**Product:** a four-pad in-line vacuum lifter that hangs from a crane, with two vacuum circuits and with tilt and rotation by hand.

**Who needs it**
- Glaziers, stone yards and small fabrication shops, who buy from our catalogue.
- One operator picks up a flat pane or slab, stands it upright, turns it and sets it.

**Load and motion**
- Rated 320 kg, set down up to 50 mm off centre; proof load 125 percent.
- Tilts from flat to upright and stays there. Turns 90 degrees each way, and locks at both ends and in the middle.
- Upright panes may be taller than the lifter and must pass the hook.
- A rated thin pane hangs within 10 degrees of level or plumb.
- Handles take 400 N downward; hand releases take a 150 N pull.

**Safety**
- Smooth, airtight loads; EN 13155 applies.
- The rated load stays held if either circuit fails.
- With power lost, the grip lasts at least 5 minutes.
- Audible warnings for low vacuum and for lost power under load.
- No single push may drop the load.

**Size and mass**
- Flat: 1500 x 350 x 1100 mm at most. Upright: 1800 mm high at most.
- 50 kg at most, for two people to carry.

**Fits**
- Crane hook up to 35 mm thick, reaching up to 55 mm from the centre of its seat toward the load.
- On-board 12 V supply, 54 W, charged from a UK 240 V socket; 45 minutes of pumping per charge.

**Environment:** dry sites and workshops, no rain.

**Volume and cost**
- 600 a year.
- Middle of the market: cost matters, but not ahead of safety.
- Pads are wear parts, changed with hand tools.

The designer's answer:

The rated load weighs 320 x 9.81 = 3140 N, so each of four pads carries 785 N. If one circuit fails, two pads carry 1570 N each. That case sizes the pads; the upright, turned load sizes the joints.

**What rides where**

I put pads, pump, valves, tanks, battery and controls on one long channel, and hang it from a bare lift frame. With the battery up on the frame, cables or hoses would have to cross both moving joints. This way none does.

The order of the two joints is the next choice. If the channel turned on a bearing that itself tilted, the load could also be turned while flat. But plate, wear plate, index plate and hub take 15 + 5.2 + 6 + 59 = 85 mm, and that would stand between load and tilt pin. A thin pane would then hang about 131 mm from the pin, and load the tilt latch with 411 N m. I put rotation on the frame and tilt on the yoke. The tilt pin then sits inside the channel, 46 mm from the pad lips, and the same pane gives 144 N m. The price is that the load may be turned only when upright.

The lift spool is a compromise. Directly above an upright pane it would hang plumb, but a tall pane would run into the hook. I set its axis 77 mm behind the free pad lips. Vacuum draws the load 12 mm in, against the pads' treads, and the 65 mm that remain still clear the hook's 55 mm. A thin rated pane then leans at most atan(77 / 878) = 5 degrees upright, and flat the frame leans about 2 degrees.

**Holding on**

A 305 mm lip seals an estimated 600 cm2, so at -54 kPa a pad pulls 0.06 x 54,000 = 3240 N. That is four times its normal share, and twice its share on one circuit. Pairing left against right would leave the load's centre 330 mm from the surviving pair: 1036 N m of peel. I pair the two outer pads and the two inner pads, so each circuit is centred on the load.

Each circuit has its own filter, gauge, vacuum switch, check valve and 0.38 L tank. The control valves latch, so a dead battery leaves pads and tanks joined. The switches start the pump at -58 kPa, stop it at -68 and warn at -54, so a normal top-up is silent. A separate 9 V battery sounds the power-loss alarm. Release needs two buttons together. The bought diaphragm pump moves about 32 L/min: a 5 mm stroke on 52 mm, at 3000 rpm.

**The channel**

Flat, the two pads on one side pull 785 N at 165 and 495 mm from the tilt pin: 518 N m, or about 552 N m with the channel's own weight. A U of 196 x 51 x 3 mm has a section modulus near 4090 mm3 through the pin holes, so it sees 135 MPa. In S355 that leaves a factor of 2.6, or 2.3 with the load 50 mm off centre. With only the outer pads holding, it rises to about 198 MPa, and with the load 50 mm off centre as well to 217, a factor of 1.6. The walls taper to 25 mm at the ends, where the moment has fallen away.

**Turning and locking**

Upright, the rotation axis lies 59 mm above the pads' middle, so a centred load swings back to the middle lock. Turned 90 degrees, load and channel give 3375 N x 59 mm = 199 N m; setting the load 50 mm off adds 157. A friction brake at 100 mm radius, with a coefficient of 0.2, would need 18 kN of clamping for that 356 N m. A sprung pin at 110 mm radius carries only 3.2 kN. I make it 20 mm, which gives about 10 MPa in shear, and a hand lever draws it 8 mm. A separate 12 mm pin in a slot ends the travel half a degree past each outer lock.

A thick slab, with its centre 64 mm in front of the tilt pin, overhangs the rotation plate by 150 mm when upright: 3375 N x 150 mm = 506 N m on the 30 mm shaft, or 193 MPa. Mild steel would leave little margin, so the shaft is quenched and tempered 42CrMo4, pressed in from behind and held by four screws through its head. The yoke turns on it in two bronze bushes, with acetal between the plates.

Upright and turned, one tilt lug can carry the whole 3.4 kN across its thickness, about 49 mm from the cross tube's corner. That is 165 N m on a width of some 50 mm. At 15 mm thick it sees about 88 MPa, so the lugs are thick S355.

**The tilt latch**

A thick slab may put its centre 64 mm from the tilt pin: 200 N m, or 740 N at a latch 272 mm up. A plunger could hold that, but the operator would have to line it up while swinging a pane. A sprung bail does it alone: its 12 mm rod rides over the bevelled tips of two arms and drops behind them. The rod lies 2 mm over centre, so the load draws it shut. The arms' backs follow the rod's swing, so freeing it does not lift the load. A paddle on a hand lever pushes it off.

**The frame**

The bar is 50.8 mm square tube with a 6.35 mm wall. Its centre line is at most 190 mm from that slab's centre: 641 N m, or 43 MPa in the plain tube. A turned load 50 mm off centre also bends it sideways with 356 N m, which makes 67 MPa at a corner. It stands far enough back for the tanks and their clamps to swing up in front of it. Two 8 mm cheeks carry the spool. With the frame leaning 5 degrees, the pull passes 117 mm from their lower M10 bolt, so the upper one takes 3.5 kN x 117 / 36 = 11.4 kN in double shear, 72 MPa, on a plain shank.

**Making it**

At 600 a year I pay for one mould, which makes 2400 pads. Plates and sheet are laser-cut, and bent where needed. The frame, yoke, bail and tanks are welded in jigs, and fits that must line up are reamed afterwards. The shafts and most pins are turned. The valve block is milled, which replaces a nest of fittings. Pump, valves, switches, gauges, battery and charger are bought. Where the hoses pass under the rotation plate, a clip holds them low and in the middle of the channel, clear of it.

The welded groups are coated first. Then come shaft, stop pin, wear plate and lock; then the yoke, shimmed under its collar; then cheeks and spool. The channel is fitted out separately, and the tilt pin joins the halves. Pad bolts go in from above, so a pad is changed with the cover off.

**Check against the brief**

- Load 320 kg: met flat by calculation; upright, the pads need a friction coefficient of at least 785 / 3240 = 0.24, or 0.48 with EN 13155's factor of two. Turned with the load 50 mm off, an outer pad carries 928 N and needs 0.29, or 0.57. That stays open until friction is measured. The 125 percent proof load and EN 13155 are to be tested.
- Tilt, turn and locks: travel and lock positions are met, 90 degrees and three places, but safe locking is missed. There is no interlock: pulling the rotation lock while flat lets the channel roll, by an estimated 24 degrees. The operator must follow the rule. A slip would tip the pane, so an interlock must keep the lock pin in until the channel is upright, and the channel upright until the pin is back in its middle hole; it adds parts to the yoke. How the channel's tilt reaches the pin, across the rotation joint, is still to be worked out. Turning by one operator isn't shown either: with the load 50 mm off centre it takes up to 356 N m / 0.71 m = 500 N at the outer handle, more than the 400 N asked of it. A longer handle, or a rotation axis nearer the pads' middle, must bring that down.
- Tall panes and hook: met, with about 65 mm to the load face under vacuum for the hook's reach of 55, and 41.8 mm between the spool's flanges for its 35.
- Hang: met upright, where 10 degrees are allowed: about 5 degrees out of plumb, and up to 8 sideways when turned with the load 50 mm off centre. Flat, met for a centred pane, but missed if it sits 50 mm toward the handles: only the hand holds the tilt there, with 157 N m / 0.65 m = 240 N at the outer handle. A catch that is freed at the handles must hold the channel flat against those 157 N m and a 400 N push on the handle, 157 + 400 x 0.65 = 417 N m in all. Where it grips, and how the handles free it, is still to be worked out.
- Handles: met. 400 N at the middle of a 16 mm bar gives 49 MPa, and each bracket sees about 40 MPa at its outer screw, or 80 if one takes the whole push. 6061-T6 yields at about 240 MPa.
- Release levers at 150 N: the rotation lever's stud sees up to about 120 MPa when the lever meets its stop pin, half the yield of S235; both complete levers are to be tested.
- One circuit failed: met flat by calculation, with a factor of two for a centred load, but only 1.6 on the inner pads with the load 50 mm off. Upright it needs a friction coefficient of at least 1570 / 3240 = 0.48, and up to 0.48 x (1 + 50 / 165) = 0.63 on the inner pads when turned with the load 50 mm off, which wet glass may not give. To be tested; until then it counts as missed upright, and it is the weakest point of the design. A grippier tread, larger pads and a deeper vacuum must cover this and the factor of two above. Friction measured on wet glass sets how much of each, within the 350 mm width.
- Five minutes without power: to be tested.
- Warnings and two-button release: met by the wiring, with one buzzer for low vacuum and one for lost power. Whether both are heard over site noise is to be tested.
- Size: met, 1318 x 305 x 950 mm flat (limit 1500 x 350 x 1100) and 1575 mm high upright (limit 1800).
- Mass: met as drawn. The parts add up to an estimated 43.5 kg, under 50. Interlock, flat catch, larger pads and any longer handle must share the 6.5 kg that are left, so the lifter is to be weighed with them.
- Supply: met, 12 V and 4.5 A, which is 54 W, with a charger for 240 V. Pumping time is 7 Ah / 4.5 A = 93 minutes on paper against the 45 needed, less at that current; to be tested.
- Dry use: met; box and cover are not sealed.
- Pad change with hand tools: met, four M6 screws and a hose elbow per pad, all reached from above.
- Cost: not costed; the parts, the mould and the assembly must be priced at 600 a year before release.

The model below still has neither interlock nor flat catch, and its pads, vacuum settings, handles and rotation axis are the present ones. No lifter may be sold until locking, flat hang, grip and turning force are all put right.

design.py (build123d, millimetres) builds the pieces and their assembly, and ends with product, the parts list, where each made piece names the folder of its shop programs. Its other words: bodies: what moves as one, the first standing still; joins: how the copies of a body hold; joints: a tree, each at 0 in the pose drawn; after: joints that move first; holds_by: the pair that keeps a setting, or hand, or load; stops: copies that meet at the end of a range; loops: pins that close a linkage; followers: pushed along until they touch; springs: their two ends; cables: drawn only; order: each copy with the way it comes from, and how far; show: about six seconds of the product at work; stands: false if it is held, hung or bolted down; mounted: what a wall, door or bench holds; along: threaded on before the wire is fixed; carries: the load of its use; yearly: how many are made in a year; spec: the ratings, loads, sizes and flows of such a product; drives: what moves each axis; tools: tool points with their payload. Part 1 of 4:

FILE: design.py
"""Four-pad inline vacuum lifter, 320 kg, with hand tilt and rotation and two vacuum circuits.

The lift frame hangs from the spool. The yoke turns on the frame, and the pad channel tilts on the yoke.
Everything that is powered rides on the channel. x runs along the channel, with the handles at -x.
"""

import math

from build123d import *


def sin(degrees):
    return math.sin(math.radians(degrees))


def cos(degrees):
    return math.cos(math.radians(degrees))


def tan(degrees):
    return math.tan(math.radians(degrees))


def polar(radius, angle, about=(0, 0)):
    return about[0] + radius * cos(angle), about[1] + radius * sin(angle)


def both(half):
    return -half, half


X, Y, Z = Vector(1, 0, 0), Vector(0, 1, 0), Vector(0, 0, 1)
CLEAR = {3: 3.4, 4: 4.5, 5: 5.5, 6: 6.6, 8: 9, 10: 10.5, 12: 12.5}  # clearance holes
SINK = {3: 6.8, 5: 12.2, 8: 18}  # countersinks
PITCH = {3: 0.5, 4: 0.7, 5: 0.8, 6: 1, 8: 1.25, 10: 1.5, 12: 1.75}
NPT8, NPT4 = (10.05, 0.94), (13.7, 1.41)  # 1/8 and 1/4 pipe threads: diameter, pitch. The fittings' taper is left out
TAP_DRILL = {d: round(d - p, 1) for d, p in PITCH.items()}
TAP_DRILL[NPT8[0]] = 8.8  # made ports are 1/8-27 NPSF: straight, on a pitch diameter of 9.44, in which an NPT fitting wedges
LEAD = 0.5  # lead-in chamfer
RUN = 0.05  # running clearance, off the shaft
PRESS = 0.05  # interference, onto the shaft
BUSH_PLAY = RUN + PRESS  # off a shaft that runs in bushes, which close in when they are pressed home

# ---- Pads
PAD_D, PAD_BACK_D, PAD_H, PAD_PITCH = 305, 229, 28, 330
PAD_XS = [(k - 1.5) * PAD_PITCH for k in range(4)]
PAD_RIM_H, PAD_LIP_T = 3, 1.5
PAD_FACE_Z, PAD_FACE_D = 14, 226
TREAD_RS, TREAD_W, TREAD_H, TREAD_GAP = (30, 55, 100), 10, 2, 8  # rings that the load bears on
DISC_D, DISC_T = 210, 10
PAD_BOLTS = [(x, y) for x, half in ((-55, 52), (25, 79)) for y in both(half)]  # the wide pair stands clear of box, pump, battery and tanks
PAD_DOWELS, PAD_DOWEL_D = [(x, 0) for x in both(87)], 6  # the mould holds the disc by these holes
PAD_PORT_R, PAD_PORT_D, SCREEN_D, SCREEN_T = 77, 6, 20, 1.5
PAD_SIDES = (1, -1, 1, -1)  # every other pad is turned round, with its port at -y

CH_L, CH_W, CH_H, CH_T, CH_R = 1140, 196, 51, 3, 5
CH_END_H, CH_TAPER_X, CH_CORNER_R = 25, 425, 4
FLOOR_Z, WALL_Z = PAD_H + CH_T, PAD_H + CH_H
WALL_OUT, WALL_IN = CH_W / 2, CH_W / 2 - CH_T
PORT_HOLE_D, STUD_D = 12, 5

# ---- Handles: places are (x, z). They are of aluminium, so that the empty channel is heavier at its far end and hangs flat
BRACKET_T, BRACKET_BOSS_R, BRACKET_FOOT_Z = 6, 17, 32
HANDLES = [(-653.5, 70), (-514, 163)]
BRACKET_CORNERS = [(-565, BRACKET_FOOT_Z, 10), (-487, BRACKET_FOOT_Z, 16), (-497, 163), (-516, 163), (-513, 63, 8), (-561, 54, 10), (-648, 80), (-654, 61)]
BRACKET_SCREWS, BRACKET_HOLE, BRACKET_HOLE_D = [(-560, 43), (-499, 51)], (-522, 47), 12
HANDLE_D, HANDLE_TAP, GRIP_D, GRIP_BORE, GRIP_L = 16, 20, 29, 15.5, CH_W - 1

# ---- Lift bar
BAR, BAR_WALL, BAR_R = 50.8, 6.35, 3
BAR_FRONT = -101
BAR_X, BAR_BACK, BAR_SIDE = BAR_FRONT - BAR / 2, BAR_FRONT - BAR, BAR / 2
BAR_FOOT_Z, BAR_TOP_Z, MITRE = 164, 877, 30  # the foot is measured on the centre line
PLUG_FLANGE, PLUG_DEPTH, PLUG_CROWN_H, PLUG_CROWN_R = 4, 14, 6, 130
BAR_HOLES, BAR_HOLE_D = [(y, z) for z in (475, 678) for y in both(12.5)], 5  # in its back, for accessories: y, z

# ---- Lift head: the cheek's own x runs from its lower bolt toward the spool
CHEEK_T, CHEEK_W, CHEEK_ANGLE, CHEEK_HEEL_R = 8, 52, 49, 14
CHEEK_BOLT, CHEEK_BOLT_PITCH, CHEEK_SPOOL = (-139.5, 818), 36, (151, -12)
CHEEK_BOLTS = [CHEEK_BOLT, polar(CHEEK_BOLT_PITCH, CHEEK_ANGLE, CHEEK_BOLT)]
SPARE_HOLE = polar(CHEEK_BOLT_PITCH, 90, CHEEK_BOLT)  # sets the cheeks upright
SPOOL = polar(CHEEK_SPOOL[1], CHEEK_ANGLE + 90, polar(CHEEK_SPOOL[0], CHEEK_ANGLE, CHEEK_BOLT))
SPOOL_D, SPOOL_FLANGE_D, SPOOL_FLANGE_T, SPOOL_L, SPOOL_BORE = 30, 42, 4, BAR - 1, 18
SPACER_D, SPACER_BORE = SPOOL_BORE - 0.2, 12.2  # the bolt clamps this sleeve, and the spool turns on it

# ---- Canister for the instructions
CAN_X, CAN_Y, CAN_D, CAN_TOP_Z, CAN_L = -121, -68, 58, 744, 238
CAN_TAB_T, CAN_TAB_W, CAN_SCREW_ZS = 3, 28, (759, 492)
CAN_THREAD_L, CAP_D, CAP_END_D, CAP_L = 26, 70, 53, 103

# ---- Rotation joint
AXIS_Z, LOCK_R = 105, 110
LOCK_Z = AXIS_Z + LOCK_R
ROT_T, ROT_W, ROT_BELOW, ROT_SHOULDER, ROT_ABOVE, ROT_TOP_W = 15, 178, 50, 66, 163, 64
ROT_FACE = BAR_FRONT + ROT_T
WEAR_T, WEAR_INSET, WEAR_ABOVE, WEAR_SCREWS = 5, 8, 135, [(y, 40) for y in both(62)]
END_PLAY = 0.2
INDEX_X, INDEX_T, INDEX_R, INDEX_BELOW, INDEX_LOBE_R = ROT_FACE + WEAR_T + END_PLAY, 6, 138, 23, 47
INDEX_FACE = INDEX_X + INDEX_T
STOP_PIN_D, STOP_PIN_PRESS, STOP_PIN_L, STOP_R, STOP_SLOT_W = 12, 0.03, INDEX_FACE - 0.7 - BAR_FRONT, 60, 13
ROTATION_END = round(90 + math.degrees((STOP_SLOT_W - STOP_PIN_D) / 2 / STOP_R), 1)  # the stop pin meets its slot just past each outer lock
HUB, HUB_L = 50, 59
HUB_END = INDEX_FACE + HUB_L
BUSH_D, BUSH_L, BUSH_FLANGE_D, BUSH_FLANGE_T = 34, 26, 42, 2
SHAFT_D, SHAFT_HEAD_D, SHAFT_HEAD_T, SHAFT_ROOT_R = 30, 72, 10, 1.5
SHAFT_SCREWS, SHAFT_SEAT_LEAD = [polar(27, a) for a in range(45, 360, 90)], 2
COLLAR_D, COLLAR_T, COLLAR_X = 45, 13, HUB_END + BUSH_FLANGE_T
COLLAR_SCREWS, COLLAR_SCREW_L, COLLAR_POCKET = [polar(7.5, a) for a in range(90, 360, 120)], 20, (11, 6.5)
COLLAR_RECESS, SHIM_T, SHIM_BORE, SHAFT_TAP = 3, 1, 22, 18  # the shims under the collar set the end play
SHAFT_L = COLLAR_X + COLLAR_RECESS - SHIM_T - BAR_FRONT  # from under the head

# ---- Rotation lock
LOCK_D, LOCK_PLAY, LOCK_TAIL_D, LOCK_NOSE_L, LOCK_TAIL_L, LOCK_TRAVEL = 20, 0.15, 14, 40, 50, 8
LOCK_TIP_X, LOCK_HOLES, LOCK_HOLE_D = INDEX_FACE, [polar(LOCK_R, a) for a in (0, 90, 180)], 20.5
CROSS_PIN_D, CROSS_PIN_L, CROSS_PIN_Y, CROSS_SLOT_W = 8, 45, -11, 8.5  # rests on the back of the bar
CROSS_PIN_X = BAR_BACK - CROSS_PIN_D / 2
LOCK_SPRING_D, LOCK_SPRING_WIRE, LOCK_SPRING_COILS, LOCK_SPRING_FREE = 18.6, 1.6, 5, 42
LOCK_SPRING_X = BAR_BACK + BAR_WALL
LOCK_SPRING_L = LOCK_TIP_X - LOCK_NOSE_L - LOCK_SPRING_X
HOUSING_T, HOUSING_DEPTH, HOUSING_TOP_Z, HOUSING_SLOPE, HOUSING_SCREW_Z = 3, 26, 266, 30, 248
HOUSING_BACK = BAR_BACK - HOUSING_DEPTH
HOUSING_FOOT_Z = BAR_FOOT_Z + BAR / 2 * tan(MITRE)  # at the back of the bar
LID_W, LID_LEG, LID_TOP_L, LID_NUT_D = 44, 27, 23, 8.75  # with an M6 self-clinching nut
LEVER_T, LEVER_R, LEVER_Y = 5, 10, BAR_SIDE + 1.6
LEVER_PIVOT, LEVER_KNOB, STUD_PIN_D, STUD_GROOVE = (-160, 197), (-168, 281), 8, (6, 0.8)
LEVER_CLIP_Y = LEVER_Y + LEVER_T + 0.3
LEVER_DRIVE = (CROSS_PIN_X - LEVER_PIVOT[0], LOCK_Z - LEVER_PIVOT[1])
LEVER_SWING = math.degrees(math.atan2(LEVER_DRIVE[0], LEVER_DRIVE[1]) - math.atan2(LEVER_DRIVE[0] - LOCK_TRAVEL, LEVER_DRIVE[1]))
KNOB_D, KNOB_L = 25, 30
LEVER_STOP, LEVER_STOP_D, LEVER_TAIL_W = (-140, 195), 5, 10  # the lever's tail meets a pin in the far wall

# ---- Tilt release
RELEASE = (BAR_X, 329)
RELEASE_D, RELEASE_HUB_D, RELEASE_BUSH_D, RELEASE_BUSH_L = 10, 16, 12, 7
RELEASE_FLANGE_T, RELEASE_PLAY = 1, 1.4  # the end play takes up the tube's +-0.5 and its coat
RELEASE_HUB_Y, RELEASE_LEVER_Y, RELEASE_END_Y, RELEASE_ARM = BAR_SIDE + RELEASE_FLANGE_T + RELEASE_PLAY / 2, 58, -49, 98
RELEASE_END_HOLE = (4, 4)  # diameter, depth
PADDLE_T, PADDLE_W, PADDLE_TIP, PADDLE_TAIL, PADDLE_REST, RELEASE_SWING = 6, 30, 56, 22, -30, 45
BLOCK_T, BLOCK_XS, BLOCK_FOOT, BLOCK_SCREWS = 20, (-22, 43), -59, [(x, -45) for x in both(11)]  # from the release shaft
SLEEVE_D, SLEEVE_L, SLEEVE_Y, SLEEVE_SLOT, SLEEVE_PIN_Y, SLEEVE_PIN_D = 22, 19, -RELEASE_HUB_Y, (3, 3.5), -40, 3
SLEEVE_HOLES, SLEEVE_HOLE = [polar(7.8, a) for a in range(0, 360, 120)], (3, 4)  # for the spanner that winds the spring up: diameter, depth
COIL_WIRE, COIL_R, COIL_PITCH, COIL_ANGLE, COIL_PRELOAD = 2, 14.5, 2.2, 1260, 40
COIL_BEND_R, COIL_TAIL, COIL_TANG, COIL_Y = 4.2, 17, 3, SLEEVE_Y - 9.7
ANCHOR_DROP, ANCHOR_Y = 26, COIL_Y - 2.2

# ---- Yoke and tilt joint
TILT = (0, 46)
TILT_PIN_D, TILT_TAP, TILT_BUSH_D, TILT_FLANGE_D = 16, 22, 19, 24
LUG_T, LUG_OUT, LUG_NOSE_R = 15, 88, 14  # upright and turned, one lug carries the whole load across its thickness
LUG_IN = LUG_OUT - LUG_T
LUG_CORNERS = [(INDEX_FACE, AXIS_Z - INDEX_BELOW), (-66, 74), (-58, 58, 20), (-18, 32, 20), (LUG_NOSE_R, 32, 13), (LUG_NOSE_R, 66, 4), (-35, 111, 4), (-35, 133, 4), (INDEX_FACE, 133)]
TUBE_W, TUBE_H, TUBE_WALL, TUBE_R, TUBE_L, TUBE_VENT_D = 40, 50, 3, 3, LUG_IN - HUB / 2, 4  # its wall and its seam pass round the holes of the arms' screws
ARM_T, ARM_W, ARM_TOP_Z, ARM_TIP_W, ARM_BEVEL = 10, 38, 329, 12, 20
ARM_FRONT = TILT[0] - (WALL_Z - TILT[1])  # upright, the top of this edge lies on the channel's wall
ARM_RELIEF = 1.5  # at its foot the edge stands back, so that the channel stops beside the latch and the rod always drops in
ARM_BACK = ARM_FRONT - ARM_W
ARM_SCREWS, ARM_HOLE_D = [(-58, 119), (-44, 89)], 8.4

# ---- Tilt latch
LATCH_SHIM_T = 2  # keeps the plates clear of the latch arms
LATCH, LATCH_T, LATCH_Y, LATCH_SWING = (270, 52), 6, WALL_OUT + LATCH_SHIM_T + 0.5, 22
ROD_D, ROD_L = 12, 2 * (LATCH_Y + LATCH_T + 1.5)
ROD_OVER_CENTRE, ROD_GAP = 2, 2  # the load draws the latch shut; upright, the rod drops in this far behind the arms
ROD = (LATCH[0] + ROD_OVER_CENTRE, TILT[1] + TILT[0] - ARM_BACK + ROD_D / 2 + ROD_GAP)
ARM_CURVE_R, ARM_CURVE_ANGLE = ROD[1] - LATCH[1] - ROD_D / 2, 7  # above the rod's seat, each arm's back follows the rod's swing
LATCH_CORNERS = [(259, 39, 12), (323, 47, 12), (301, 79, 20), (285, 126), (259, 126)]
LATCH_PIVOT_D, LATCH_HEAD_D, LATCH_HEAD_T, LATCH_GROOVE = 10, 16, 2.5, (8, 1.05)
LATCH_STOP, LATCH_STOP_D, LATCH_SLOT_PLAY = (300, 58), 6, 0.6  # pin in the far plate, in a slot of the wall
SPRING_POST, SPRING_POST_Y, SPRING_ANCHOR = (265, 102), LATCH_Y + LATCH_T + 5.5, (121, 53)
TAB_T, TAB_W, TAB_PITCH, TAB_ANGLE, TAB_EYE_D, TAB_Y = 1.5, 15, 21, 8, 4, WALL_OUT + 4.7
SPRING_EYE = polar(TAB_PITCH, TAB_ANGLE, SPRING_ANCHOR)
SPRING_D, SPRING_WIRE, SPRING_COILS, SPRING_STRETCH = 8.5, 1.2, 72, 30
SPRING_ENDS = [(Vector(SPRING_EYE[0], s * (TAB_Y + TAB_T / 2), SPRING_EYE[1]), Vector(SPRING_POST[0], s * SPRING_POST_Y, SPRING_POST[1])) for s in both(1)]
SPRING_HOOKS = (5, 5)  # what the hooks take at the tab and at the post; only the coils are drawn
SPRING_L = (SPRING_ENDS[0][1] - SPRING_ENDS[0][0]).length - sum(SPRING_HOOKS)

# ---- Cover
COVER_T, COVER_SEAM, COVER_X, COVER_KNEE_X, COVER_Z, COVER_SLOPE = 2, 0.8, -376, -157, 164, 62
COVER_FOOT_Z, COVER_FRONT_Z, COVER_SLOPE_L, COVER_NOTCH = 56, 70, 68, (120, 98)
COVER_SCREWS = [(-351, 65), (-132, 65)]
GAUGES, GAUGE_D, GAUGE_BEZEL_D = [(-336, -52), (-272, -52)], 48, 57
LAMP, LAMP_D = (-304, -77), 12
METER, METER_SIZE, METER_NECK_D = (-315, 38), (108, 34, 13), 20
METER_SCREWS, METER_POCKET = [(x, 0) for x in both(44)], (6.5, 4)
METER_HOLES = [(METER[0] + x, METER[1] + y) for x, y in METER_SCREWS]
BUZZER, BUZZER_D, ALARM = (-232, 42), 24, (-60, 138)  # the power-loss alarm is in the front: y, z
BREAKER, BREAKER_D = (14, 133), 12
VENTS, VENT_SIZE = [(-232, -5), (-232, -55)], (34, 6)
TRAY_Y, TRAY_DOWN, TRAY_SIZE, TRAY_SCREWS = 15, 32, (54, 24, 46), both(33)
CELL_SIZE, CELL_Y, CELL_Z = (48.5, 17.5, 26.5), 2.1, -22  # a 6LR61 in its drawer
CATCH_W, CATCH_H, CATCH_ZS = 10, 0.6, (-9, -5)

# ---- Button box and control board
BOX_X, BOX_L, BOX_W, BOX_H, BOX_WALL, BOX_R, BOX_LID_T = -434, 110, 140, 80, 2.5, 5, 2
BOX_SCREWS = [(x, y) for x in both(BOX_L / 2 - BOX_R) for y in both(BOX_W / 2 - BOX_R)]
BOX_TOP_Z, BOX_TAP = FLOOR_Z + BOX_H + BOX_LID_T, 12
BUTTON_D, BUTTONS = 16, {"power": (29, -46), "apply": (-28, 46), "enable": (-28, 10), "release": (-30, -46), "test": (-10, -20)}
GROMMET_YS, GROMMET_Z, GROMMET_HOLE_D, GROMMET_BORE = both(26), 78, 25, 20
BOARD_L, BOARD_W, BOARD_T, STANDOFF_H, STANDOFF_D = 96, 114, 1.6, 16, 4.2
BOARD_SCREWS = [(x, y) for x in both(42) for y in (-51, 0, 51)]
BOARD_Z = PAD_H + STANDOFF_H
SOCKETS = {"pump": (19, -35), "green valve": (14, -23), "green switch": (14, -11), "alarm": (0, -33), "lamp": (0, -23), "tray": (0, -13),
           "battery": (19, 35), "red valve": (14, 23), "red switch": (14, 11), "blow-off valve": (0, 33), "buzzer": (0, 23), "meter": (0, 13), **BUTTONS}

# ---- Pump and valve block
PUMP, PUMP_MOUNT_T, PUMP_FOOT_T = (-228, -50), 5, 2
PUMP_Z = FLOOR_Z + PUMP_MOUNT_T
PUMP_FEET = [(x, y) for x in (-110, -54) for y in both(30)]
PUMP_AXIS_H, PUMP_MOTOR_D, PUMP_MOTOR_XS, PUMP_HEAD_D, PUMP_HEAD_ZS = 30, 46, (-102, -28), 68, (60, 80)
PUMP_SHAFT_D, PUMP_ARMATURE_D, PUMP_ARMATURE, PUMP_THROW = 6, 32, (-92, 54), 2.5
PUMP_PORT_H, PUMP_PORT_YS, PUMP_PORT_X = 70, both(12), -50
MANIFOLD, MANIFOLD_L, MANIFOLD_W, MANIFOLD_H = (-344, 34), 108, 72, 27
LANES = both(24)  # green circuit, red circuit; the blow-off valve stands between them
GALLERY_H, GALLERY_D, VALVE_PORT_D = 14, 5, 4
BLOW_X, TANK_X, PAD_X, GAUGE_X, SWITCH_X = 12, 30, 44, 64, 86  # ports along a lane
PAD_GALLERY_END, DRILL_POINT = PAD_X - 2, 140
VALVE_SIZE, VALVE_SCREWS = (56, 22, 20), [(4, 7), (52, -7)]
BLOW_BARB_XS, BLOW_BARB_H = (19, 37), 48
MANIFOLD_STUDS = [(66, 0), (100, 0)]
CHECK_D, CHECK_L, CHECK_SEAT = 8, 12, 8
MANIFOLD_TOP_Z = FLOOR_Z + MANIFOLD_H
FILTER_L, TEE_BRANCH, TEE_RUN, BARB_L = 29, 16, 23, 18
HOSE_D, BARB_D, BARB_BORE, ELBOW_D = 9.5, 7, 4, 14
ELBOW_RISE, ELBOW_REACH, PIPE_TAP = 8.5, 25, 9.5

# ---- Battery, charger and tanks
BATTERY_X, BATTERY_SIZE, MAT_SIZE, MAT_R = 192, (151, 94, 65), (140, 80, 12), 5  # a 12 V 7 Ah block on its side
MAT_SQUEEZED = 8.5  # the hood presses the battery into its sponge mat
HOOD_T, HOOD_L, HOOD_W, HOOD_SIDE_Z, HOOD_FOOT, HOOD_FOOT_W = 1.5, 155.5, 98.5, 56, 18, 76
HOOD_H = MAT_SQUEEZED + BATTERY_SIZE[2] + HOOD_T
HOOD_STUDS = [(x, y) for x in both(HOOD_L / 2 + 11) for y in both(25)]
TERMINAL_X, TERMINAL_ZS = -58, (14, 46)
CHARGER, CHARGER_SIZE, CHARGER_STUDS = (380, 62), (90, 46, 32), both(53)
FUSES, FUSES_SIZE, FUSES_STUDS = (232, 75), (36, 22, 22), both(25)
PLUG, CONNECTOR = (544, 8), (150, -57, 82)
TANK_XS, TANK_D, TANK_WALL, TANK_YS, TANK_CAP_T, TANK_SPIGOT = (330, 415), 82, 2, (-68, 26), 6, 1.5
TANK_SHELL_L = TANK_YS[1] - TANK_YS[0] - 2 * TANK_CAP_T
TANK_PORT_R, TANK_PORT_ANGLES, TANK_HOSE_ANGLES = 19, (25, -3), (215, 198)
SADDLE_T, SADDLE_W, SADDLE_H, SADDLE_L, SADDLE_STUDS, SADDLE_SLOT_ZS = 1.5, 44, 10, 68, both(26), (6, 9.5)  # SADDLE_H is under the tank
TANK_Y, TANK_Z = sum(TANK_YS) / 2, FLOOR_Z + SADDLE_H + TANK_D / 2
BAND_W, BAND_T = 12.7, 0.7

# ---- Clips for the hoses and cords
# Under the rotation plate they lie low and in the middle: if the rotation is unlocked while flat, the plate's corner lands on the floor beside them.
COMB, COMB_YS, COMB_H = (-79, -16.5), (0, -11, -22, -33), 6  # it stands turned round, with its ear at -y
CORD_D, CORD_H, CORD_Y, CLIP_L, CLIP_EAR = 6, 3.5, 26, 10, 13
CORD_CLIPS = [(-62, CORD_Y), (487, PLUG[1])]

# ---- What the channel's floor carries: places are (x, y)
FLOOR_BOLTS = [(x + s * u, v) for x, s in zip(PAD_XS, PAD_SIDES) for u, v in PAD_BOLTS]
FLOOR_PORTS = [(x, s * PAD_PORT_R) for x, s in zip(PAD_XS, PAD_SIDES)]
FLOOR_BOX_SCREWS = [(BOX_X + x, y) for x, y in BOX_SCREWS]
FLOOR_STANDOFFS = [(BOX_X + x, y) for x, y in BOARD_SCREWS]
PUMP_STUDS = [(PUMP[0] + x, PUMP[1] + y) for x, y in PUMP_FEET]
BLOCK_STUDS = [(MANIFOLD[0] + x, MANIFOLD[1] + y) for x, y in MANIFOLD_STUDS]
HOOD_FLOOR_STUDS = [(BATTERY_X + x, y) for x, y in HOOD_STUDS]
SADDLE_FLOOR_STUDS = [(x, TANK_Y + y) for x in TANK_XS for y in SADDLE_STUDS]
CHARGER_FLOOR_STUDS = [(CHARGER[0] + x, CHARGER[1]) for x in CHARGER_STUDS]
FUSES_FLOOR_STUDS = [(FUSES[0] + x, FUSES[1]) for x in FUSES_STUDS]
CLIP_STUDS = [(COMB[0], COMB[1] - CLIP_EAR)] + [(x, y + CLIP_EAR) for x, y in CORD_CLIPS]
SHORT_STUDS = HOOD_FLOOR_STUDS + SADDLE_FLOOR_STUDS + CHARGER_FLOOR_STUDS + FUSES_FLOOR_STUDS + CLIP_STUDS


# ======== Sketches and features that many pieces share

def outline(corners, origin=(0, 0)):
    """A closed sketch through corners (x, y) or (x, y, radius), measured from origin."""
    points = [Vector(c[0] - origin[0], c[1] - origin[1]) for c in corners]
    with BuildSketch() as sketch:
        with BuildLine():
            Polyline(*points, close=True)
        make_face()
        for point, corner in zip(points, corners):
            if len(corner) > 2:
                fillet(sketch.vertices().sort_by_distance(point)[0], corner[2])
    face = sketch.sketch.face()
    return face if face.normal_at().Z > 0 else -face


def strip(points, t, r):
    """The section of sheet t thick, bent to the inside radius r. points follow one face; the metal lies to their left."""
    path = [Vector(*p) for p in points]
    ways = [(b - a).normalized() for a, b in zip(path, path[1:])]
    near, far = [points[0]], [tuple(path[0] + Z.cross(ways[0]) * t)[:2]]
    for point, a, b in zip(path[1:], ways, ways[1:]):
        left = a.cross(b).Z > 0
        near.append((point.X, point.Y, r + t * left))
        across = point + Z.cross(a + b) * (t / (1 + a.dot(b)))
        far.append((across.X, across.Y, r + t * (not left)))
    return outline([*near, points[-1], tuple(path[-1] + Z.cross(ways[-1]) * t)[:2], *far[::-1]])


def turn(profile, mode=Mode.ADD):
    """Revolves corners (radius, z) about z."""
    revolve(Plane.XZ * outline(profile), Axis.Z, mode=mode)


def block(xs, ys, zs, mode=Mode.ADD):
    with Locations((sum(xs) / 2, sum(ys) / 2, sum(zs) / 2)):
        Box(abs(xs[1] - xs[0]), abs(ys[1] - ys[0]), abs(zs[1] - zs[0]), mode=mode)


def boss(points, along, d, length, mode=Mode.ADD):
    """A round boss from each point."""
    with Locations(*[Plane(p, z_dir=along) for p in points]):
        Cylinder(d / 2, length, align=(Align.CENTER, Align.CENTER, Align.MIN), mode=mode)


def bore(points, along, d, depth):
    boss(points, along, d, depth, Mode.SUBTRACT)


def sink(points, along, d, head):
    """A 90 degree countersink to the diameter head, at a hole of diameter d."""
    with Locations(*[Plane(p, z_dir=along) for p in points]):
        Cone(head / 2, d / 2, (head - d) / 2, align=(Align.CENTER, Align.CENTER, Align.MIN), mode=Mode.SUBTRACT)


def hexagon(af, z, height, mode=Mode.ADD):
    with BuildSketch(Plane.XY.offset(z)) as sketch:
        RegularPolygon(af / 2, 6, major_radius=False)
    extrude(sketch.sketch, height, mode=mode)


def barb(point, along, d=BARB_D, length=BARB_L, passage=BARB_BORE):
    """A hose barb that stands on point."""
    with Locations(Plane(Vector(point) + Vector(along) * (length * 2 / 3), z_dir=along)):
        Cone(d / 2 + 0.5, d / 2 - 0.5, length / 3, align=(Align.CENTER, Align.CENTER, Align.MIN))
    boss([Vector(point) - Vector(along)], along, d, length * 2 / 3 + 1)
    bore([point], along, passage, length)


def on(places, z, origin=(0, 0)):
    """Places in a plate's plane, as points at height z."""
    return [(p[0] - origin[0], p[1] - origin[1], z) for p in places]


def beside(places, y, origin=(0, 0)):
    """Places (x, z) of the side view, as points at y."""
    return [(p[0] - origin[0], y, p[1] - origin[1]) for p in places]


# ======== Pad channel and what is fast to it

CH_ORIGIN = (0, PAD_H)
STOP_SLOT_R = math.dist(LATCH_STOP, LATCH)
STOP_SLOT_ANGLE = math.degrees(math.atan2(LATCH_STOP[1] - LATCH[1], LATCH_STOP[0] - LATCH[0]))


def make_pad_channel():
    with BuildPart() as part:
        section = strip([(-WALL_OUT, CH_H), (-WALL_OUT, 0), (WALL_OUT, 0), (WALL_OUT, CH_H)], CH_T, CH_R)
        extrude(Plane.YZ * section, CH_L / 2, both=True)
        half = [(CH_L / 2, -1), (CH_L / 2, CH_END_H, CH_CORNER_R), (CH_TAPER_X, CH_H)]
        side = outline(half + [(-c[0], *c[1:]) for c in half[::-1]])
        extrude(Plane.XZ * side, CH_W, both=True, mode=Mode.INTERSECT)
        for places, d in ((FLOOR_BOLTS, CLEAR[6]), (FLOOR_PORTS, PORT_HOLE_D), (FLOOR_BOX_SCREWS, CLEAR[3]), (FLOOR_STANDOFFS, STANDOFF_D), (PUMP_STUDS + BLOCK_STUDS + SHORT_STUDS, STUD_D)):
            bore(on(places, 0), Z, d, CH_T)
        sink(on(FLOOR_BOX_SCREWS, 0), Z, CLEAR[3], SINK[3])
        for places, d in (([TILT], TILT_PIN_D), ([LATCH], LATCH_PIVOT_D), (COVER_SCREWS + [SPRING_ANCHOR], CLEAR[5]), (BRACKET_SCREWS, CLEAR[6])):
            bore(beside(places, -WALL_OUT, CH_ORIGIN), Y, d, CH_W)
        with BuildSketch(Plane.XZ.offset(-WALL_OUT)):
            spare = math.degrees((LATCH_SLOT_PLAY - 0.1) / STOP_SLOT_R)  # the pin is free at the sides, and meets the ends
            path = Edge.make_circle(STOP_SLOT_R, Plane((LATCH[0], LATCH[1] - PAD_H, 0)), STOP_SLOT_ANGLE - LATCH_SWING + spare, STOP_SLOT_ANGLE - spare)
            SlotArc(path, LATCH_STOP_D + 2 * LATCH_SLOT_PLAY)
        extrude(amount=CH_T, mode=Mode.SUBTRACT)
    return part.part


def make_pad():
    """Natural rubber, 55 Shore A, moulded onto the disc. The lip seals; under vacuum the treads bear on the load."""
    seat = PAD_H - DISC_T
    with BuildPart() as part:
        turn([(0, PAD_FACE_Z), (PAD_FACE_D / 2, PAD_FACE_Z, 12), (PAD_D / 2 - 3, 0), (PAD_D / 2, 0), (PAD_D / 2, PAD_LIP_T), (PAD_BACK_D / 2, PAD_H - PAD_RIM_H, 3),
              (PAD_BACK_D / 2, PAD_H), (DISC_D / 2, PAD_H), (DISC_D / 2, seat), (0, seat)])
        with BuildSketch(Plane.XY.offset(PAD_FACE_Z)):
            for r in sorted(TREAD_RS, reverse=True):
                Circle(r + TREAD_W / 2)
                Circle(r - TREAD_W / 2, mode=Mode.SUBTRACT)
            with PolarLocations(0, 4, angular_range=180):
                Rectangle(PAD_D, TREAD_GAP, mode=Mode.SUBTRACT)
        extrude(amount=-TREAD_H)
        bore([(0, PAD_PORT_R, PAD_FACE_Z)], Z, SCREEN_D - 0.6, SCREEN_T)  # grips the screen
        bore([(0, PAD_PORT_R, PAD_FACE_Z)], Z, PAD_PORT_D, PAD_H)
    return part.part


def make_pad_disc():
    with BuildPart() as part:
        boss([(0, 0, 0)], Z, DISC_D, DISC_T)
        bore(on(PAD_BOLTS, 0), Z, 6, DISC_T)
        bore(on(PAD_DOWELS, 0), Z, PAD_DOWEL_D, DISC_T)
        bore([(0, PAD_PORT_R, 0)], Z, NPT8[0], DISC_T)
    return part.part


def make_handle_bracket():
    origin = BRACKET_SCREWS[1]
    with BuildPart() as part:
        with BuildSketch() as sketch:
            add(outline(BRACKET_CORNERS, origin))
            with Locations(*on(HANDLES, 0, origin)):
                Circle(BRACKET_BOSS_R)
        extrude(sketch.sketch, BRACKET_T)
        bore(on(HANDLES, 0, origin), Z, CLEAR[8], BRACKET_T)
        bore(on(BRACKET_SCREWS, 0, origin), Z, 6, BRACKET_T)
        bore(on([BRACKET_HOLE], 0, origin), Z, BRACKET_HOLE_D, BRACKET_T)
    return part.part


def tapped_bar(d, length, thread, depth):
    """A chamfered bar along z, tapped at both ends."""
    with BuildPart() as part:
        Cylinder(d / 2, length)
        chamfer(part.edges().filter_by(GeomType.CIRCLE), LEAD)
        for s in both(1):
            bore([(0, 0, s * length / 2)], Z * -s, thread, depth)
            bore([(0, 0, s * length / 2)], Z * -s, TAP_DRILL[thread], depth + 4 * PITCH[thread])
    return part.part


def make_handle_bar():
    return tapped_bar(HANDLE_D, CH_W, 8, HANDLE_TAP)


def tube(d, inside, length):
    with BuildPart() as part:
        with BuildSketch():
            Circle(d / 2)
            Circle(inside / 2, mode=Mode.SUBTRACT)
        extrude(amount=length)
    return part.part


def make_grip():
    return tube(GRIP_D, GRIP_BORE, GRIP_L)


def latch_plate(stop):
    with BuildPart() as part:
        with BuildSketch() as sketch:
            add(outline(LATCH_CORNERS, LATCH))
            with Locations(*on([(ROD[0], LATCH_CORNERS[-1][1])], 0, LATCH)):
                Circle(ROD[0] - LATCH_CORNERS[-1][0])
        extrude(sketch.sketch, LATCH_T)
        bore([(0, 0, 0)], Z, LATCH_PIVOT_D, LATCH_T)
        bore(on([ROD], 0, LATCH), Z, ROD_D + 0.2, LATCH_T)
        bore(on([SPRING_POST], 0, LATCH), Z, 5, LATCH_T)
        if stop:
            bore(on([LATCH_STOP], 0, LATCH), Z, LATCH_STOP_D, LATCH_T)
    return part.part


def make_latch_plate():
    return latch_plate(stop=False)


def make_latch_stop_plate():
    return latch_plate(stop=True)


def make_latch_rod():
    with BuildPart() as part:
        Cylinder(ROD_D / 2, ROD_L)
    return part.part


LATCH_GRIP = LATCH_Y + LATCH_T + 0.7 - WALL_IN  # from under the pivot's head to its clip


def make_latch_pivot():
    """A headed pin with a groove for a DIN 6799 clip, size 8."""
    r, root, groove, end = (LATCH_PIVOT_D - RUN) / 2, LATCH_GROOVE[0] / 2, LATCH_GROOVE[1], -LATCH_GRIP - 3.5
    with BuildPart() as part:
        turn([(0, LATCH_HEAD_T), (LATCH_HEAD_D / 2 - LEAD, LATCH_HEAD_T), (LATCH_HEAD_D / 2, LATCH_HEAD_T - LEAD), (LATCH_HEAD_D / 2, 0), (r, 0),
              (r, -LATCH_GRIP), (root, -LATCH_GRIP), (root, -LATCH_GRIP - groove), (r, -LATCH_GRIP - groove), (r, end + LEAD), (r - LEAD, end), (0, end)])
    return part.part


def make_latch_spring():
    return tube(SPRING_D, SPRING_D - 2 * SPRING_WIRE, SPRING_L)


def make_spring_tab():
    with BuildPart() as part:
        with BuildSketch():
            SlotCenterPoint((TAB_PITCH / 2 - 1.5, 0), (0, 0), TAB_W)
            Circle(CLEAR[5] / 2, mode=Mode.SUBTRACT)
            with Locations((TAB_PITCH - 1, 0)):
                Circle(TAB_EYE_D / 2, mode=Mode.SUBTRACT)
        extrude(amount=TAB_T)
    return part.part


# The cover's origin is the middle of its top front edge.
COVER_ORIGIN = (COVER_X, COVER_Z)
COVER_L = COVER_KNEE_X - COVER_X
SLOPE_OUT, SLOPE_DOWN = Vector(sin(COVER_SLOPE), 0, cos(COVER_SLOPE)), Vector(cos(COVER_SLOPE), 0, -sin(COVER_SLOPE))
TRAY_PLANE = Plane(Vector(COVER_L, TRAY_Y, 0) + SLOPE_DOWN * TRAY_DOWN, x_dir=Y, z_dir=SLOPE_OUT)


def make_cover():
    t, bend = COVER_T, 2 * COVER_T
    knee, foot, wall = COVER_L - bend * tan(COVER_SLOPE / 2), COVER_FOOT_Z - COVER_Z, WALL_Z - COVER_Z
    with BuildPart() as part:
        # top with its front and its slope, then the two sides
        profile = strip([polar(COVER_SLOPE_L, -COVER_SLOPE, (COVER_L, 0)), (COVER_L, 0), (0, 0), (0, COVER_FRONT_Z - COVER_Z)], t, t)
        extrude(Plane.XZ * profile, WALL_IN - bend, both=True)
        section = strip([(WALL_IN, -bend - 1), (WALL_IN, 0), (-WALL_IN, 0), (-WALL_IN, -bend - 1)], t, t)
        extrude(Plane.YZ.offset(bend) * section, knee - bend)
        toe = COVER_L - wall / tan(COVER_SLOPE)
        side = outline([(0, foot, 3), (toe, foot, 3), (toe, wall), (COVER_L + bend / tan(COVER_SLOPE), -bend), (0, -bend)])
        for y in (-WALL_IN + t, WALL_IN):
            extrude(Plane.XZ.offset(-y) * side, t)
        # the front and the slope reach out to the sides
        block((0, t), both(WALL_IN - t - COVER_SEAM), (COVER_FRONT_Z - COVER_Z, -bend - 1))
        with BuildSketch(Plane(Vector(COVER_L, 0, 0) + SLOPE_DOWN * (bend + 1), x_dir=Y, z_dir=SLOPE_OUT)):
            Rectangle(2 * (WALL_IN - t - COVER_SEAM), COVER_SLOPE_L - bend - 1, align=(Align.CENTER, Align.MAX))
        extrude(amount=-t)
        block((0, t), both(COVER_NOTCH[0] / 2), (COVER_FRONT_Z - COVER_Z, COVER_NOTCH[1] - COVER_Z), Mode.SUBTRACT)
        # instruments
        for places, d in ((GAUGES, GAUGE_D), ([LAMP], LAMP_D), ([METER], METER_NECK_D), (METER_HOLES, 3), ([BUZZER], BUZZER_D)):
            bore(on(places, 0, (COVER_X, 0)), -Z, d + 0.4, t)
        for (y, z), d in ((ALARM, BUZZER_D), (BREAKER, BREAKER_D)):
            bore([(0, y, z - COVER_Z)], X, d + 0.4, t)
        with BuildSketch():
            with Locations(*on(VENTS, 0, (COVER_X, 0))):
                SlotOverall(*VENT_SIZE)
        extrude(amount=-t, mode=Mode.SUBTRACT)
        with BuildSketch(TRAY_PLANE):
            Rectangle(TRAY_SIZE[0] + 0.4, TRAY_SIZE[1] + 0.4)
        extrude(amount=-t, mode=Mode.SUBTRACT)
        bore([TRAY_PLANE.origin + Y * y for y in TRAY_SCREWS], -SLOPE_OUT, CLEAR[3], t)
        bore(beside(COVER_SCREWS, -WALL_IN, COVER_ORIGIN), Y, 6.4, 2 * WALL_IN)  # for M5 self-clinching nuts
    return part.part


def box_section():
    """An extruded sleeve with a screw boss in each corner."""
    with BuildSketch() as sketch:
        RectangleRounded(BOX_L, BOX_W, BOX_R)
        with BuildSketch(mode=Mode.SUBTRACT) as room:
            Rectangle(BOX_L - 2 * BOX_WALL, BOX_W - 2 * BOX_WALL)
            with GridLocations(BOX_L, BOX_W, 2, 2):
                RectangleRounded(4 * BOX_R - 1, 4 * BOX_R - 1, BOX_R - 1, mode=Mode.SUBTRACT)
    return sketch.sketch


def make_button_box():
    with BuildPart() as part:
        extrude(box_section(), BOX_H)
        for z, way in ((0, Z), (BOX_H, -Z)):
            bore(on(BOX_SCREWS, z), way, 3, BOX_TAP)
            bore(on(BOX_SCREWS, z), way, TAP_DRILL[3], BOX_TAP + 2)
        bore([(BOX_L / 2, y, GROMMET_Z - FLOOR_Z) for y in GROMMET_YS], -X, GROMMET_HOLE_D, BOX_WALL)
    return part.part


def make_button_panel():
    with BuildPart() as part:
        with BuildSketch():
            RectangleRounded(BOX_L - 1, BOX_W - 1, BOX_R - 0.5)
            with Locations(*BUTTONS.values()):
                Circle(BUTTON_D / 2 + 0.2, mode=Mode.SUBTRACT)
            with Locations(*BOX_SCREWS):
                Circle(CLEAR[3] / 2, mode=Mode.SUBTRACT)
        extrude(amount=BOX_LID_T)
    return part.part


def make_control_board():
    with BuildPart() as part:
        with BuildSketch():
            Rectangle(BOARD_L, BOARD_W)
            with Locations(*BOARD_SCREWS):
                Circle(1.6, mode=Mode.SUBTRACT)
        extrude(amount=BOARD_T)
    return part.part


def valve_block_holes():
    """Each kind of hole in the valve block: (places, direction, diameter, depth, pitch of its thread)."""
    top, side, to_gallery = MANIFOLD_H, MANIFOLD_W / 2, MANIFOLD_H - GALLERY_H
    valve_ports = [(x, y) for y in LANES for x in (BLOW_X, TANK_X, PAD_X)] + [(BLOW_X, 0), (TANK_X, 0)]
    screws = [(x, lane + y) for lane in (*LANES, 0) for x, y in VALVE_SCREWS]
    ends = [(MANIFOLD_L, y, GALLERY_H) for y in LANES]
    holes = {"studs": (on(MANIFOLD_STUDS, top), -Z, CLEAR[5], top, None),
             "valve ports": (on(valve_ports, top), -Z, VALVE_PORT_D, to_gallery, None),
             "valve screws": (on(screws, top), -Z, 3, 6, PITCH[3]),
             "gauge ports": (on([(GAUGE_X, y) for y in LANES], top), -Z, 5, 7, PITCH[5]),
             "switch ports": (on([(SWITCH_X, y) for y in LANES], top), -Z, NPT8[0], PIPE_TAP, NPT8[1]),
             "pad galleries": (ends, -X, GALLERY_D, MANIFOLD_L - PAD_GALLERY_END, None),
             "filter ports": (ends, -X, NPT8[0], PIPE_TAP, NPT8[1]),
             "blow-off gallery": ([(BLOW_X, side, GALLERY_H)], -Y, GALLERY_D, side - LANES[0] + 2, None),
             "plug port": ([(BLOW_X, side, GALLERY_H)], -Y, NPT8[0], PIPE_TAP, NPT8[1])}
    for name, s in (("green", -1), ("red", 1)):
        holes[f"{name} vacuum gallery"] = ([(TANK_X, s * side, GALLERY_H)], Y * -s, GALLERY_D, side + 1, None)
        holes[f"{name} check valve seat"] = ([(TANK_X, s * side, GALLERY_H)], Y * -s, CHECK_D, side - CHECK_SEAT, None)
        holes[f"{name} tank port"] = ([(TANK_X, s * side, GALLERY_H)], Y * -s, NPT8[0], PIPE_TAP, NPT8[1])
    return holes


def tap_drill_depth(d, depth, pitch):
    """The M5 gauge ports run on into the gallery."""
    return MANIFOLD_H - GALLERY_H if d == 5 else depth + math.ceil(4 * pitch)


def make_valve_block():
    """Both circuits in one block. Pads - filter - gauge, switch and valve - tank - check valve - blow-off valve - pump."""
    with BuildPart() as part:
        block((0, MANIFOLD_L), both(MANIFOLD_W / 2), (0, MANIFOLD_H))
        for places, along, d, depth, pitch in valve_block_holes().values():
            bore(places, along, d, depth)
            if pitch:
                bore(places, along, TAP_DRILL[d], tap_drill_depth(d, depth, pitch))
        with Locations(*[Plane((PAD_GALLERY_END, y, GALLERY_H), z_dir=-X) for y in LANES]):  # the drill's point
            Cone(GALLERY_D / 2, 0, GALLERY_D / 2 / tan(DRILL_POINT / 2), align=(Align.CENTER, Align.CENTER, Align.MIN), mode=Mode.SUBTRACT)
    return part.part


def make_battery_hood():
    t, bend, half = HOOD_T, 2 * HOOD_T, HOOD_L / 2
    with BuildPart() as part:
        profile = strip([(half + HOOD_FOOT, t), (half, t), (half, HOOD_H), (-half, HOOD_H), (-half, t), (-half - HOOD_FOOT, t)], t, t)
        extrude(Plane.XZ * profile, HOOD_W / 2 - bend, both=True)
        hem = HOOD_SIDE_Z - FLOOR_Z
        section = strip([(HOOD_W / 2, hem), (HOOD_W / 2, HOOD_H), (-HOOD_W / 2, HOOD_H), (-HOOD_W / 2, hem)], t, t)
        extrude(Plane.YZ * section, half - bend, both=True)
        for s in both(1):
            block(both(half), (s * HOOD_W / 2, s * (HOOD_W / 2 - t)), (hem, HOOD_H - bend))
            block(both(HOOD_L), (s * HOOD_FOOT_W / 2, s * HOOD_W), (0, 10), Mode.SUBTRACT)  # clears the pad bolts
        block([TERMINAL_X + u for u in both(9)], (HOOD_W / 2 - t, HOOD_W / 2), (hem, HOOD_H - 12), Mode.SUBTRACT)  # for the terminals
        bore(on(HOOD_STUDS, 0), Z, CLEAR[5], t)
    return part.part


def make_battery_mat():
    with BuildPart() as part:
        with BuildSketch():
            RectangleRounded(*MAT_SIZE[:2], MAT_R)
        extrude(amount=MAT_SIZE[2])
    return part.part


def make_tank_shell():
    return tube(TANK_D, TANK_D - 2 * TANK_WALL, TANK_SHELL_L)


def tank_end(port):
    r, spigot = TANK_D / 2, TANK_D / 2 - TANK_WALL - 0.35
    with BuildPart() as part:
        turn([(0, -TANK_SPIGOT), (spigot, -TANK_SPIGOT), (spigot, 0), (r, 0), (r, TANK_CAP_T, 3), (0, TANK_CAP_T)])
        if port:
            bore([(TANK_PORT_R, 0, TANK_CAP_T)], -Z, NPT8[0], TANK_CAP_T + TANK_SPIGOT)
    return part.part


def make_tank_end():
    return tank_end(port=False)


def make_tank_port_end():
    return tank_end(port=True)


def make_tank_saddle():
    """A cradle: the tank lies on the edges of both flanges, and the band goes through their slots."""
    t, half = SADDLE_T, SADDLE_W / 2
    edge = SADDLE_H + TANK_D / 2 - math.sqrt((TANK_D / 2) ** 2 - (half - t) ** 2)
    with BuildPart() as part:
        extrude(Plane.XZ * strip([(-half, edge), (-half, 0), (half, 0), (half, edge)], t, t), SADDLE_L / 2, both=True)
        block(both(SADDLE_W), both(BAND_W / 2 + 0.65), SADDLE_SLOT_ZS, Mode.SUBTRACT)
        bore([(0, y, 0) for y in SADDLE_STUDS], Z, CLEAR[5], t)
    return part.part


# ======== Yoke

def make_index_plate():
    with BuildPart() as part:
        with BuildSketch():
            Circle(INDEX_R)
            Rectangle(2 * INDEX_R, 2 * INDEX_R, align=(Align.CENTER, Align.MAX), mode=Mode.SUBTRACT)
            add(outline([(INDEX_R, 0), (-INDEX_R, 0), (-INDEX_R, -INDEX_BELOW, 6), (INDEX_R, -INDEX_BELOW, 6)]))
            Circle(INDEX_LOBE_R)
            Circle(BUSH_FLANGE_D / 2 + 1, mode=Mode.SUBTRACT)
            SlotArc(Edge.make_circle(STOP_R, end_angle=180), STOP_SLOT_W, mode=Mode.SUBTRACT)
        extrude(amount=INDEX_T)
        bore(on(LOCK_HOLES, 0), Z, LOCK_HOLE_D, INDEX_T)
    return part.part


def make_hub():
    with BuildPart() as part:
        block(both(HUB / 2), both(HUB / 2), (0, HUB_L))
        bore([(0, 0, 0)], Z, BUSH_D, HUB_L)
        chamfer(part.edges().filter_by(GeomType.CIRCLE), LEAD)
    return part.part


def square_tube(w, h, wall, r):
    with BuildSketch() as sketch:
        RectangleRounded(w, h, r)
        Rectangle(w - 2 * wall, h - 2 * wall, mode=Mode.SUBTRACT)
    return sketch.sketch


def make_cross_tube():
    with BuildPart() as part:
        extrude(square_tube(TUBE_W, TUBE_H, TUBE_WALL, TUBE_R), TUBE_L)
        bore([(0, -TUBE_H / 2, TUBE_L / 2)], Y, TUBE_VENT_D, TUBE_WALL)
    return part.part


def make_tilt_lug():
    with BuildPart() as part:
        extrude(outline(LUG_CORNERS, TILT), LUG_T)
        bore([(0, 0, 0)], Z, TILT_BUSH_D, LUG_T)
        bore(on(ARM_SCREWS, 0, TILT), Z, 8, LUG_T)
    return part.part


ARM_ORIGIN = (ARM_BACK, WALL_Z)


def latch_arm(outside):
    """The bevel lifts the latch rod, which then drops behind the tip. The curved back lets it out again without lifting the load. outside is the face with the countersink."""
    knee = TILT[1] + ROD[0] - TILT[0] + ARM_CURVE_R * tan(ARM_CURVE_ANGLE / 2)
    corners = [(ARM_BACK, WALL_Z, 5), (ARM_FRONT - ARM_RELIEF, WALL_Z, 5), (ARM_FRONT, ARM_TOP_Z - ARM_BEVEL, 5), (ARM_BACK + ARM_TIP_W, ARM_TOP_Z, 5),
               (ARM_BACK + (ARM_TOP_Z - knee) * tan(ARM_CURVE_ANGLE), ARM_TOP_Z, 2), (ARM_BACK, knee, ARM_CURVE_R)]
    with BuildPart() as part:
        extrude(outline(corners, ARM_ORIGIN), ARM_T)
        bore(on(ARM_SCREWS, 0, ARM_ORIGIN), Z, ARM_HOLE_D, ARM_T)
        sink(on(ARM_SCREWS[:1], outside, ARM_ORIGIN), -Z if outside else Z, ARM_HOLE_D, SINK[8])
    return part.part


def make_near_latch_arm():
    return latch_arm(ARM_T)


def make_far_latch_arm():
    return latch_arm(0)


TILT_FLANGE_T = WALL_IN - LUG_OUT - 0.6

def make_tilt_bush():
    """Its thick flange centres the yoke between the channel's walls."""
    r, seat, flange = TILT_PIN_D / 2, (TILT_BUSH_D + PRESS) / 2, TILT_FLANGE_D / 2
    with BuildPart() as part:
        turn([(r, -LUG_T), (seat - LEAD, -LUG_T), (seat, -LUG_T + LEAD), (seat, 0), (flange, 0), (flange, TILT_FLANGE_T - LEAD), (flange - LEAD, TILT_FLANGE_T), (r, TILT_FLANGE_T)])
    return part.part


def make_tilt_pin():
    return tapped_bar(TILT_PIN_D - BUSH_PLAY, CH_W, 10, TILT_TAP)


# ======== Lift frame

BAR_ORIGIN = (BAR_X, BAR_FOOT_Z)
ANCHOR = (RELEASE[0], RELEASE[1] - ANCHOR_DROP)
BLOCK_HOLES = [(RELEASE[0] + x, RELEASE[1] + z) for x, z in BLOCK_SCREWS]
CAN_SCREWS = [(CAN_X, z) for z in CAN_SCREW_ZS]
BAR_BACK_HOLES = [(-BAR / 2, y, z - BAR_FOOT_Z) for y, z in BAR_HOLES]


def make_lift_bar():
    length = BAR_TOP_Z - BAR_FOOT_Z
    with BuildPart() as part:
        extrude(Plane.XY.offset(-BAR) * square_tube(BAR, BAR, BAR_WALL, BAR_R), length + BAR)
        split(bisect_by=Plane((0, 0, 0), z_dir=(sin(MITRE), 0, cos(MITRE))))
        bore(beside(CHEEK_BOLTS + [SPARE_HOLE], -BAR_SIDE, BAR_ORIGIN), Y, CLEAR[10], BAR)
        bore(beside([RELEASE], -BAR_SIDE, BAR_ORIGIN), Y, RELEASE_BUSH_D, BAR)
        bore(beside(CAN_SCREWS + [ANCHOR], -BAR_SIDE, BAR_ORIGIN), Y, 6, BAR_WALL)
        bore(beside([LEVER_STOP], -BAR_SIDE, BAR_ORIGIN), Y, LEVER_STOP_D, BAR)
        bore(beside(BLOCK_HOLES, BAR_SIDE, BAR_ORIGIN), -Y, 5, BAR_WALL)
        bore([(BAR / 2, 0, LOCK_Z - BAR_FOOT_Z)], -X, LOCK_D, BAR_WALL)
        bore([(-BAR / 2, 0, LOCK_Z - BAR_FOOT_Z)], X, LOCK_TAIL_D, BAR_WALL)
        bore(BAR_BACK_HOLES, X, BAR_HOLE_D, BAR_WALL)
    return part.part


def pear(inset, above):
    """The outline of the rotation plate, about the rotation axis."""
    taper = (ROT_W - ROT_TOP_W) / 2 / (ROT_ABOVE - ROT_SHOULDER)
    half = [(ROT_W / 2 - inset, inset - ROT_BELOW, 25 - inset), (ROT_W / 2 - inset, ROT_SHOULDER, 12), (ROT_W / 2 - inset - taper * (above - ROT_SHOULDER), above, 8)]
    return outline(half + [(-c[0], *c[1:]) for c in half[::-1]])


def make_rotation_plate():
    with BuildPart() as part:
        extrude(pear(0, ROT_ABOVE), ROT_T)
        for places, d in (([(0, 0)], SHAFT_D), (SHAFT_SCREWS, 8), ([(0, LOCK_R)], LOCK_D), ([(0, STOP_R)], STOP_PIN_D), (WEAR_SCREWS, 5)):
            bore(on(places, 0), Z, d, ROT_T)
        sink([(0, 0, 0)], Z, SHAFT_D, SHAFT_D + 2 * SHAFT_SEAT_LEAD)
    return part.part


def make_wear_plate():
    with BuildPart() as part:
        extrude(pear(WEAR_INSET, WEAR_ABOVE), WEAR_T)
        for places, d in (([(0, 0)], SHAFT_D + 1), ([(0, LOCK_R)], LOCK_D + 1), ([(0, STOP_R)], STOP_PIN_D + 1), (WEAR_SCREWS, CLEAR[5])):
            bore(on(places, 0), Z, d, WEAR_T)
        sink(on(WEAR_SCREWS, WEAR_T), -Z, CLEAR[5], SINK[5])
    return part.part


def make_rotation_shaft():
    """Pressed into the rotation plate from behind, and held to it by four screws through its head."""
    head, seat, journal = SHAFT_HEAD_D / 2, (SHAFT_D + PRESS) / 2, (SHAFT_D - BUSH_PLAY) / 2
    with BuildPart() as part:
        turn([(0, -SHAFT_HEAD_T), (head - 1, -SHAFT_HEAD_T), (head, 1 - SHAFT_HEAD_T), (head, 0), (seat, 0, SHAFT_ROOT_R), (seat, ROT_T), (journal, ROT_T + 1),
              (journal, SHAFT_L - LEAD), (journal - LEAD, SHAFT_L), (0, SHAFT_L)])
        bore(on(SHAFT_SCREWS, 0), -Z, CLEAR[8], SHAFT_HEAD_T)
        bore(on(COLLAR_SCREWS, SHAFT_L), -Z, 6, SHAFT_TAP)
        bore(on(COLLAR_SCREWS, SHAFT_L), -Z, TAP_DRILL[6], SHAFT_TAP + 3 * PITCH[6])
    return part.part


def make_shaft_collar():
    """A cap that three screws draw tight against the shaft's end, so that the yoke cannot turn it."""
    with BuildPart() as part:
        boss([(0, 0, 0)], Z, COLLAR_D, COLLAR_T)
        chamfer(part.edges().filter_by(GeomType.CIRCLE), 1)
        bore([(0, 0, 0)], Z, SHAFT_D, COLLAR_RECESS)
        bore(on(COLLAR_SCREWS, 0), Z, CLEAR[6], COLLAR_T)
        bore(on(COLLAR_SCREWS, COLLAR_T), -Z, *COLLAR_POCKET)
    return part.part


def make_rotation_stop_pin():
    with BuildPart() as part:
        boss([(0, 0, 0)], Z, STOP_PIN_D + STOP_PIN_PRESS, STOP_PIN_L)
        chamfer(part.edges().filter_by(GeomType.CIRCLE), LEAD)
    return part.part


LOCK_CROSS_HOLE = CROSS_PIN_X - LOCK_TIP_X  # the pin's origin is its tip


def make_lock_pin():
    nose, tail, end = (LOCK_D - LOCK_PLAY) / 2, (LOCK_TAIL_D - LOCK_PLAY) / 2, -LOCK_NOSE_L - LOCK_TAIL_L
    with BuildPart() as part:
        turn([(0, 0), (nose - 1, 0), (nose, -1), (nose, -LOCK_NOSE_L), (tail, -LOCK_NOSE_L), (tail, end + LEAD), (tail - LEAD, end), (0, end)])
        bore([(-nose, 0, LOCK_CROSS_HOLE)], X, CROSS_PIN_D, LOCK_D)
    return part.part


def make_lock_spring():
    return tube(LOCK_SPRING_D, LOCK_SPRING_D - 2 * LOCK_SPRING_WIRE, LOCK_SPRING_L)


HOUSING_ORIGIN = (BAR_BACK, LOCK_Z)


def make_lock_housing():
    t, flat = HOUSING_T, HOUSING_BACK + 2 * HOUSING_T
    foot = HOUSING_FOOT_Z + (BAR_BACK - flat) * tan(MITRE)
    with BuildPart() as part:
        section = strip([(0, BAR_SIDE), (-HOUSING_DEPTH, BAR_SIDE), (-HOUSING_DEPTH, -BAR_SIDE), (0, -BAR_SIDE)], t, t)
        extrude(section, HOUSING_TOP_Z - HOUSING_FOOT_Z, both=True)
        side = outline([(BAR_BACK, HOUSING_FOOT_Z), (BAR_BACK, HOUSING_TOP_Z + (BAR_BACK - flat) * tan(HOUSING_SLOPE)), (flat, HOUSING_TOP_Z),
                        (HOUSING_BACK - 1, HOUSING_TOP_Z), (HOUSING_BACK - 1, foot), (flat, foot)], HOUSING_ORIGIN)
        extrude(Plane.XZ * side, BAR, both=True, mode=Mode.INTERSECT)
        bore(beside([LEVER_PIVOT], -BAR_SIDE, HOUSING_ORIGIN), Y, STUD_PIN_D, BAR)
        bore([(-HOUSING_DEPTH, 0, HOUSING_SCREW_Z - LOCK_Z)], X, CLEAR[6], t)
        with BuildSketch(Plane.XZ.offset(-BAR_SIDE)):  # the end of this notch stops the cross pin
            SlotOverall(2 * (CROSS_PIN_D + LOCK_TRAVEL), CROSS_PIN_D + 1)
        extrude(amount=t, mode=Mode.SUBTRACT)
    return part.part


def make_housing_lid():
    """Keeps grit off the lock pin. Its origin is its screw, on the housing's back wall."""
    knee = (0, HOUSING_TOP_Z - HOUSING_SCREW_Z - 2)
    with BuildPart() as part:
        profile = strip([polar(LID_TOP_L, HOUSING_SLOPE, knee), knee, (0, knee[1] - LID_LEG)], HOUSING_T, HOUSING_T)
        extrude(Plane.XZ * profile, LID_W / 2 - HOUSING_T, both=True)
        bore([(0, 0, 0)], X, LID_NUT_D, HOUSING_T)
    return part.part


def make_lever_stud():
    """Welded into the housing, with a groove for a DIN 6799 clip, size 6."""
    r, clip, root, groove = (STUD_PIN_D - RUN) / 2, BAR_SIDE + LEVER_CLIP_Y, STUD_GROOVE[0] / 2, STUD_GROOVE[1]
    with BuildPart() as part:
        turn([(0, 0), (r - LEAD, 0), (r, LEAD), (r, clip), (root, clip), (root, clip + groove), (r, clip + groove), (r, clip + 3), (r - LEAD, clip + 3 + LEAD), (0, clip + 3 + LEAD)])
    return part.part
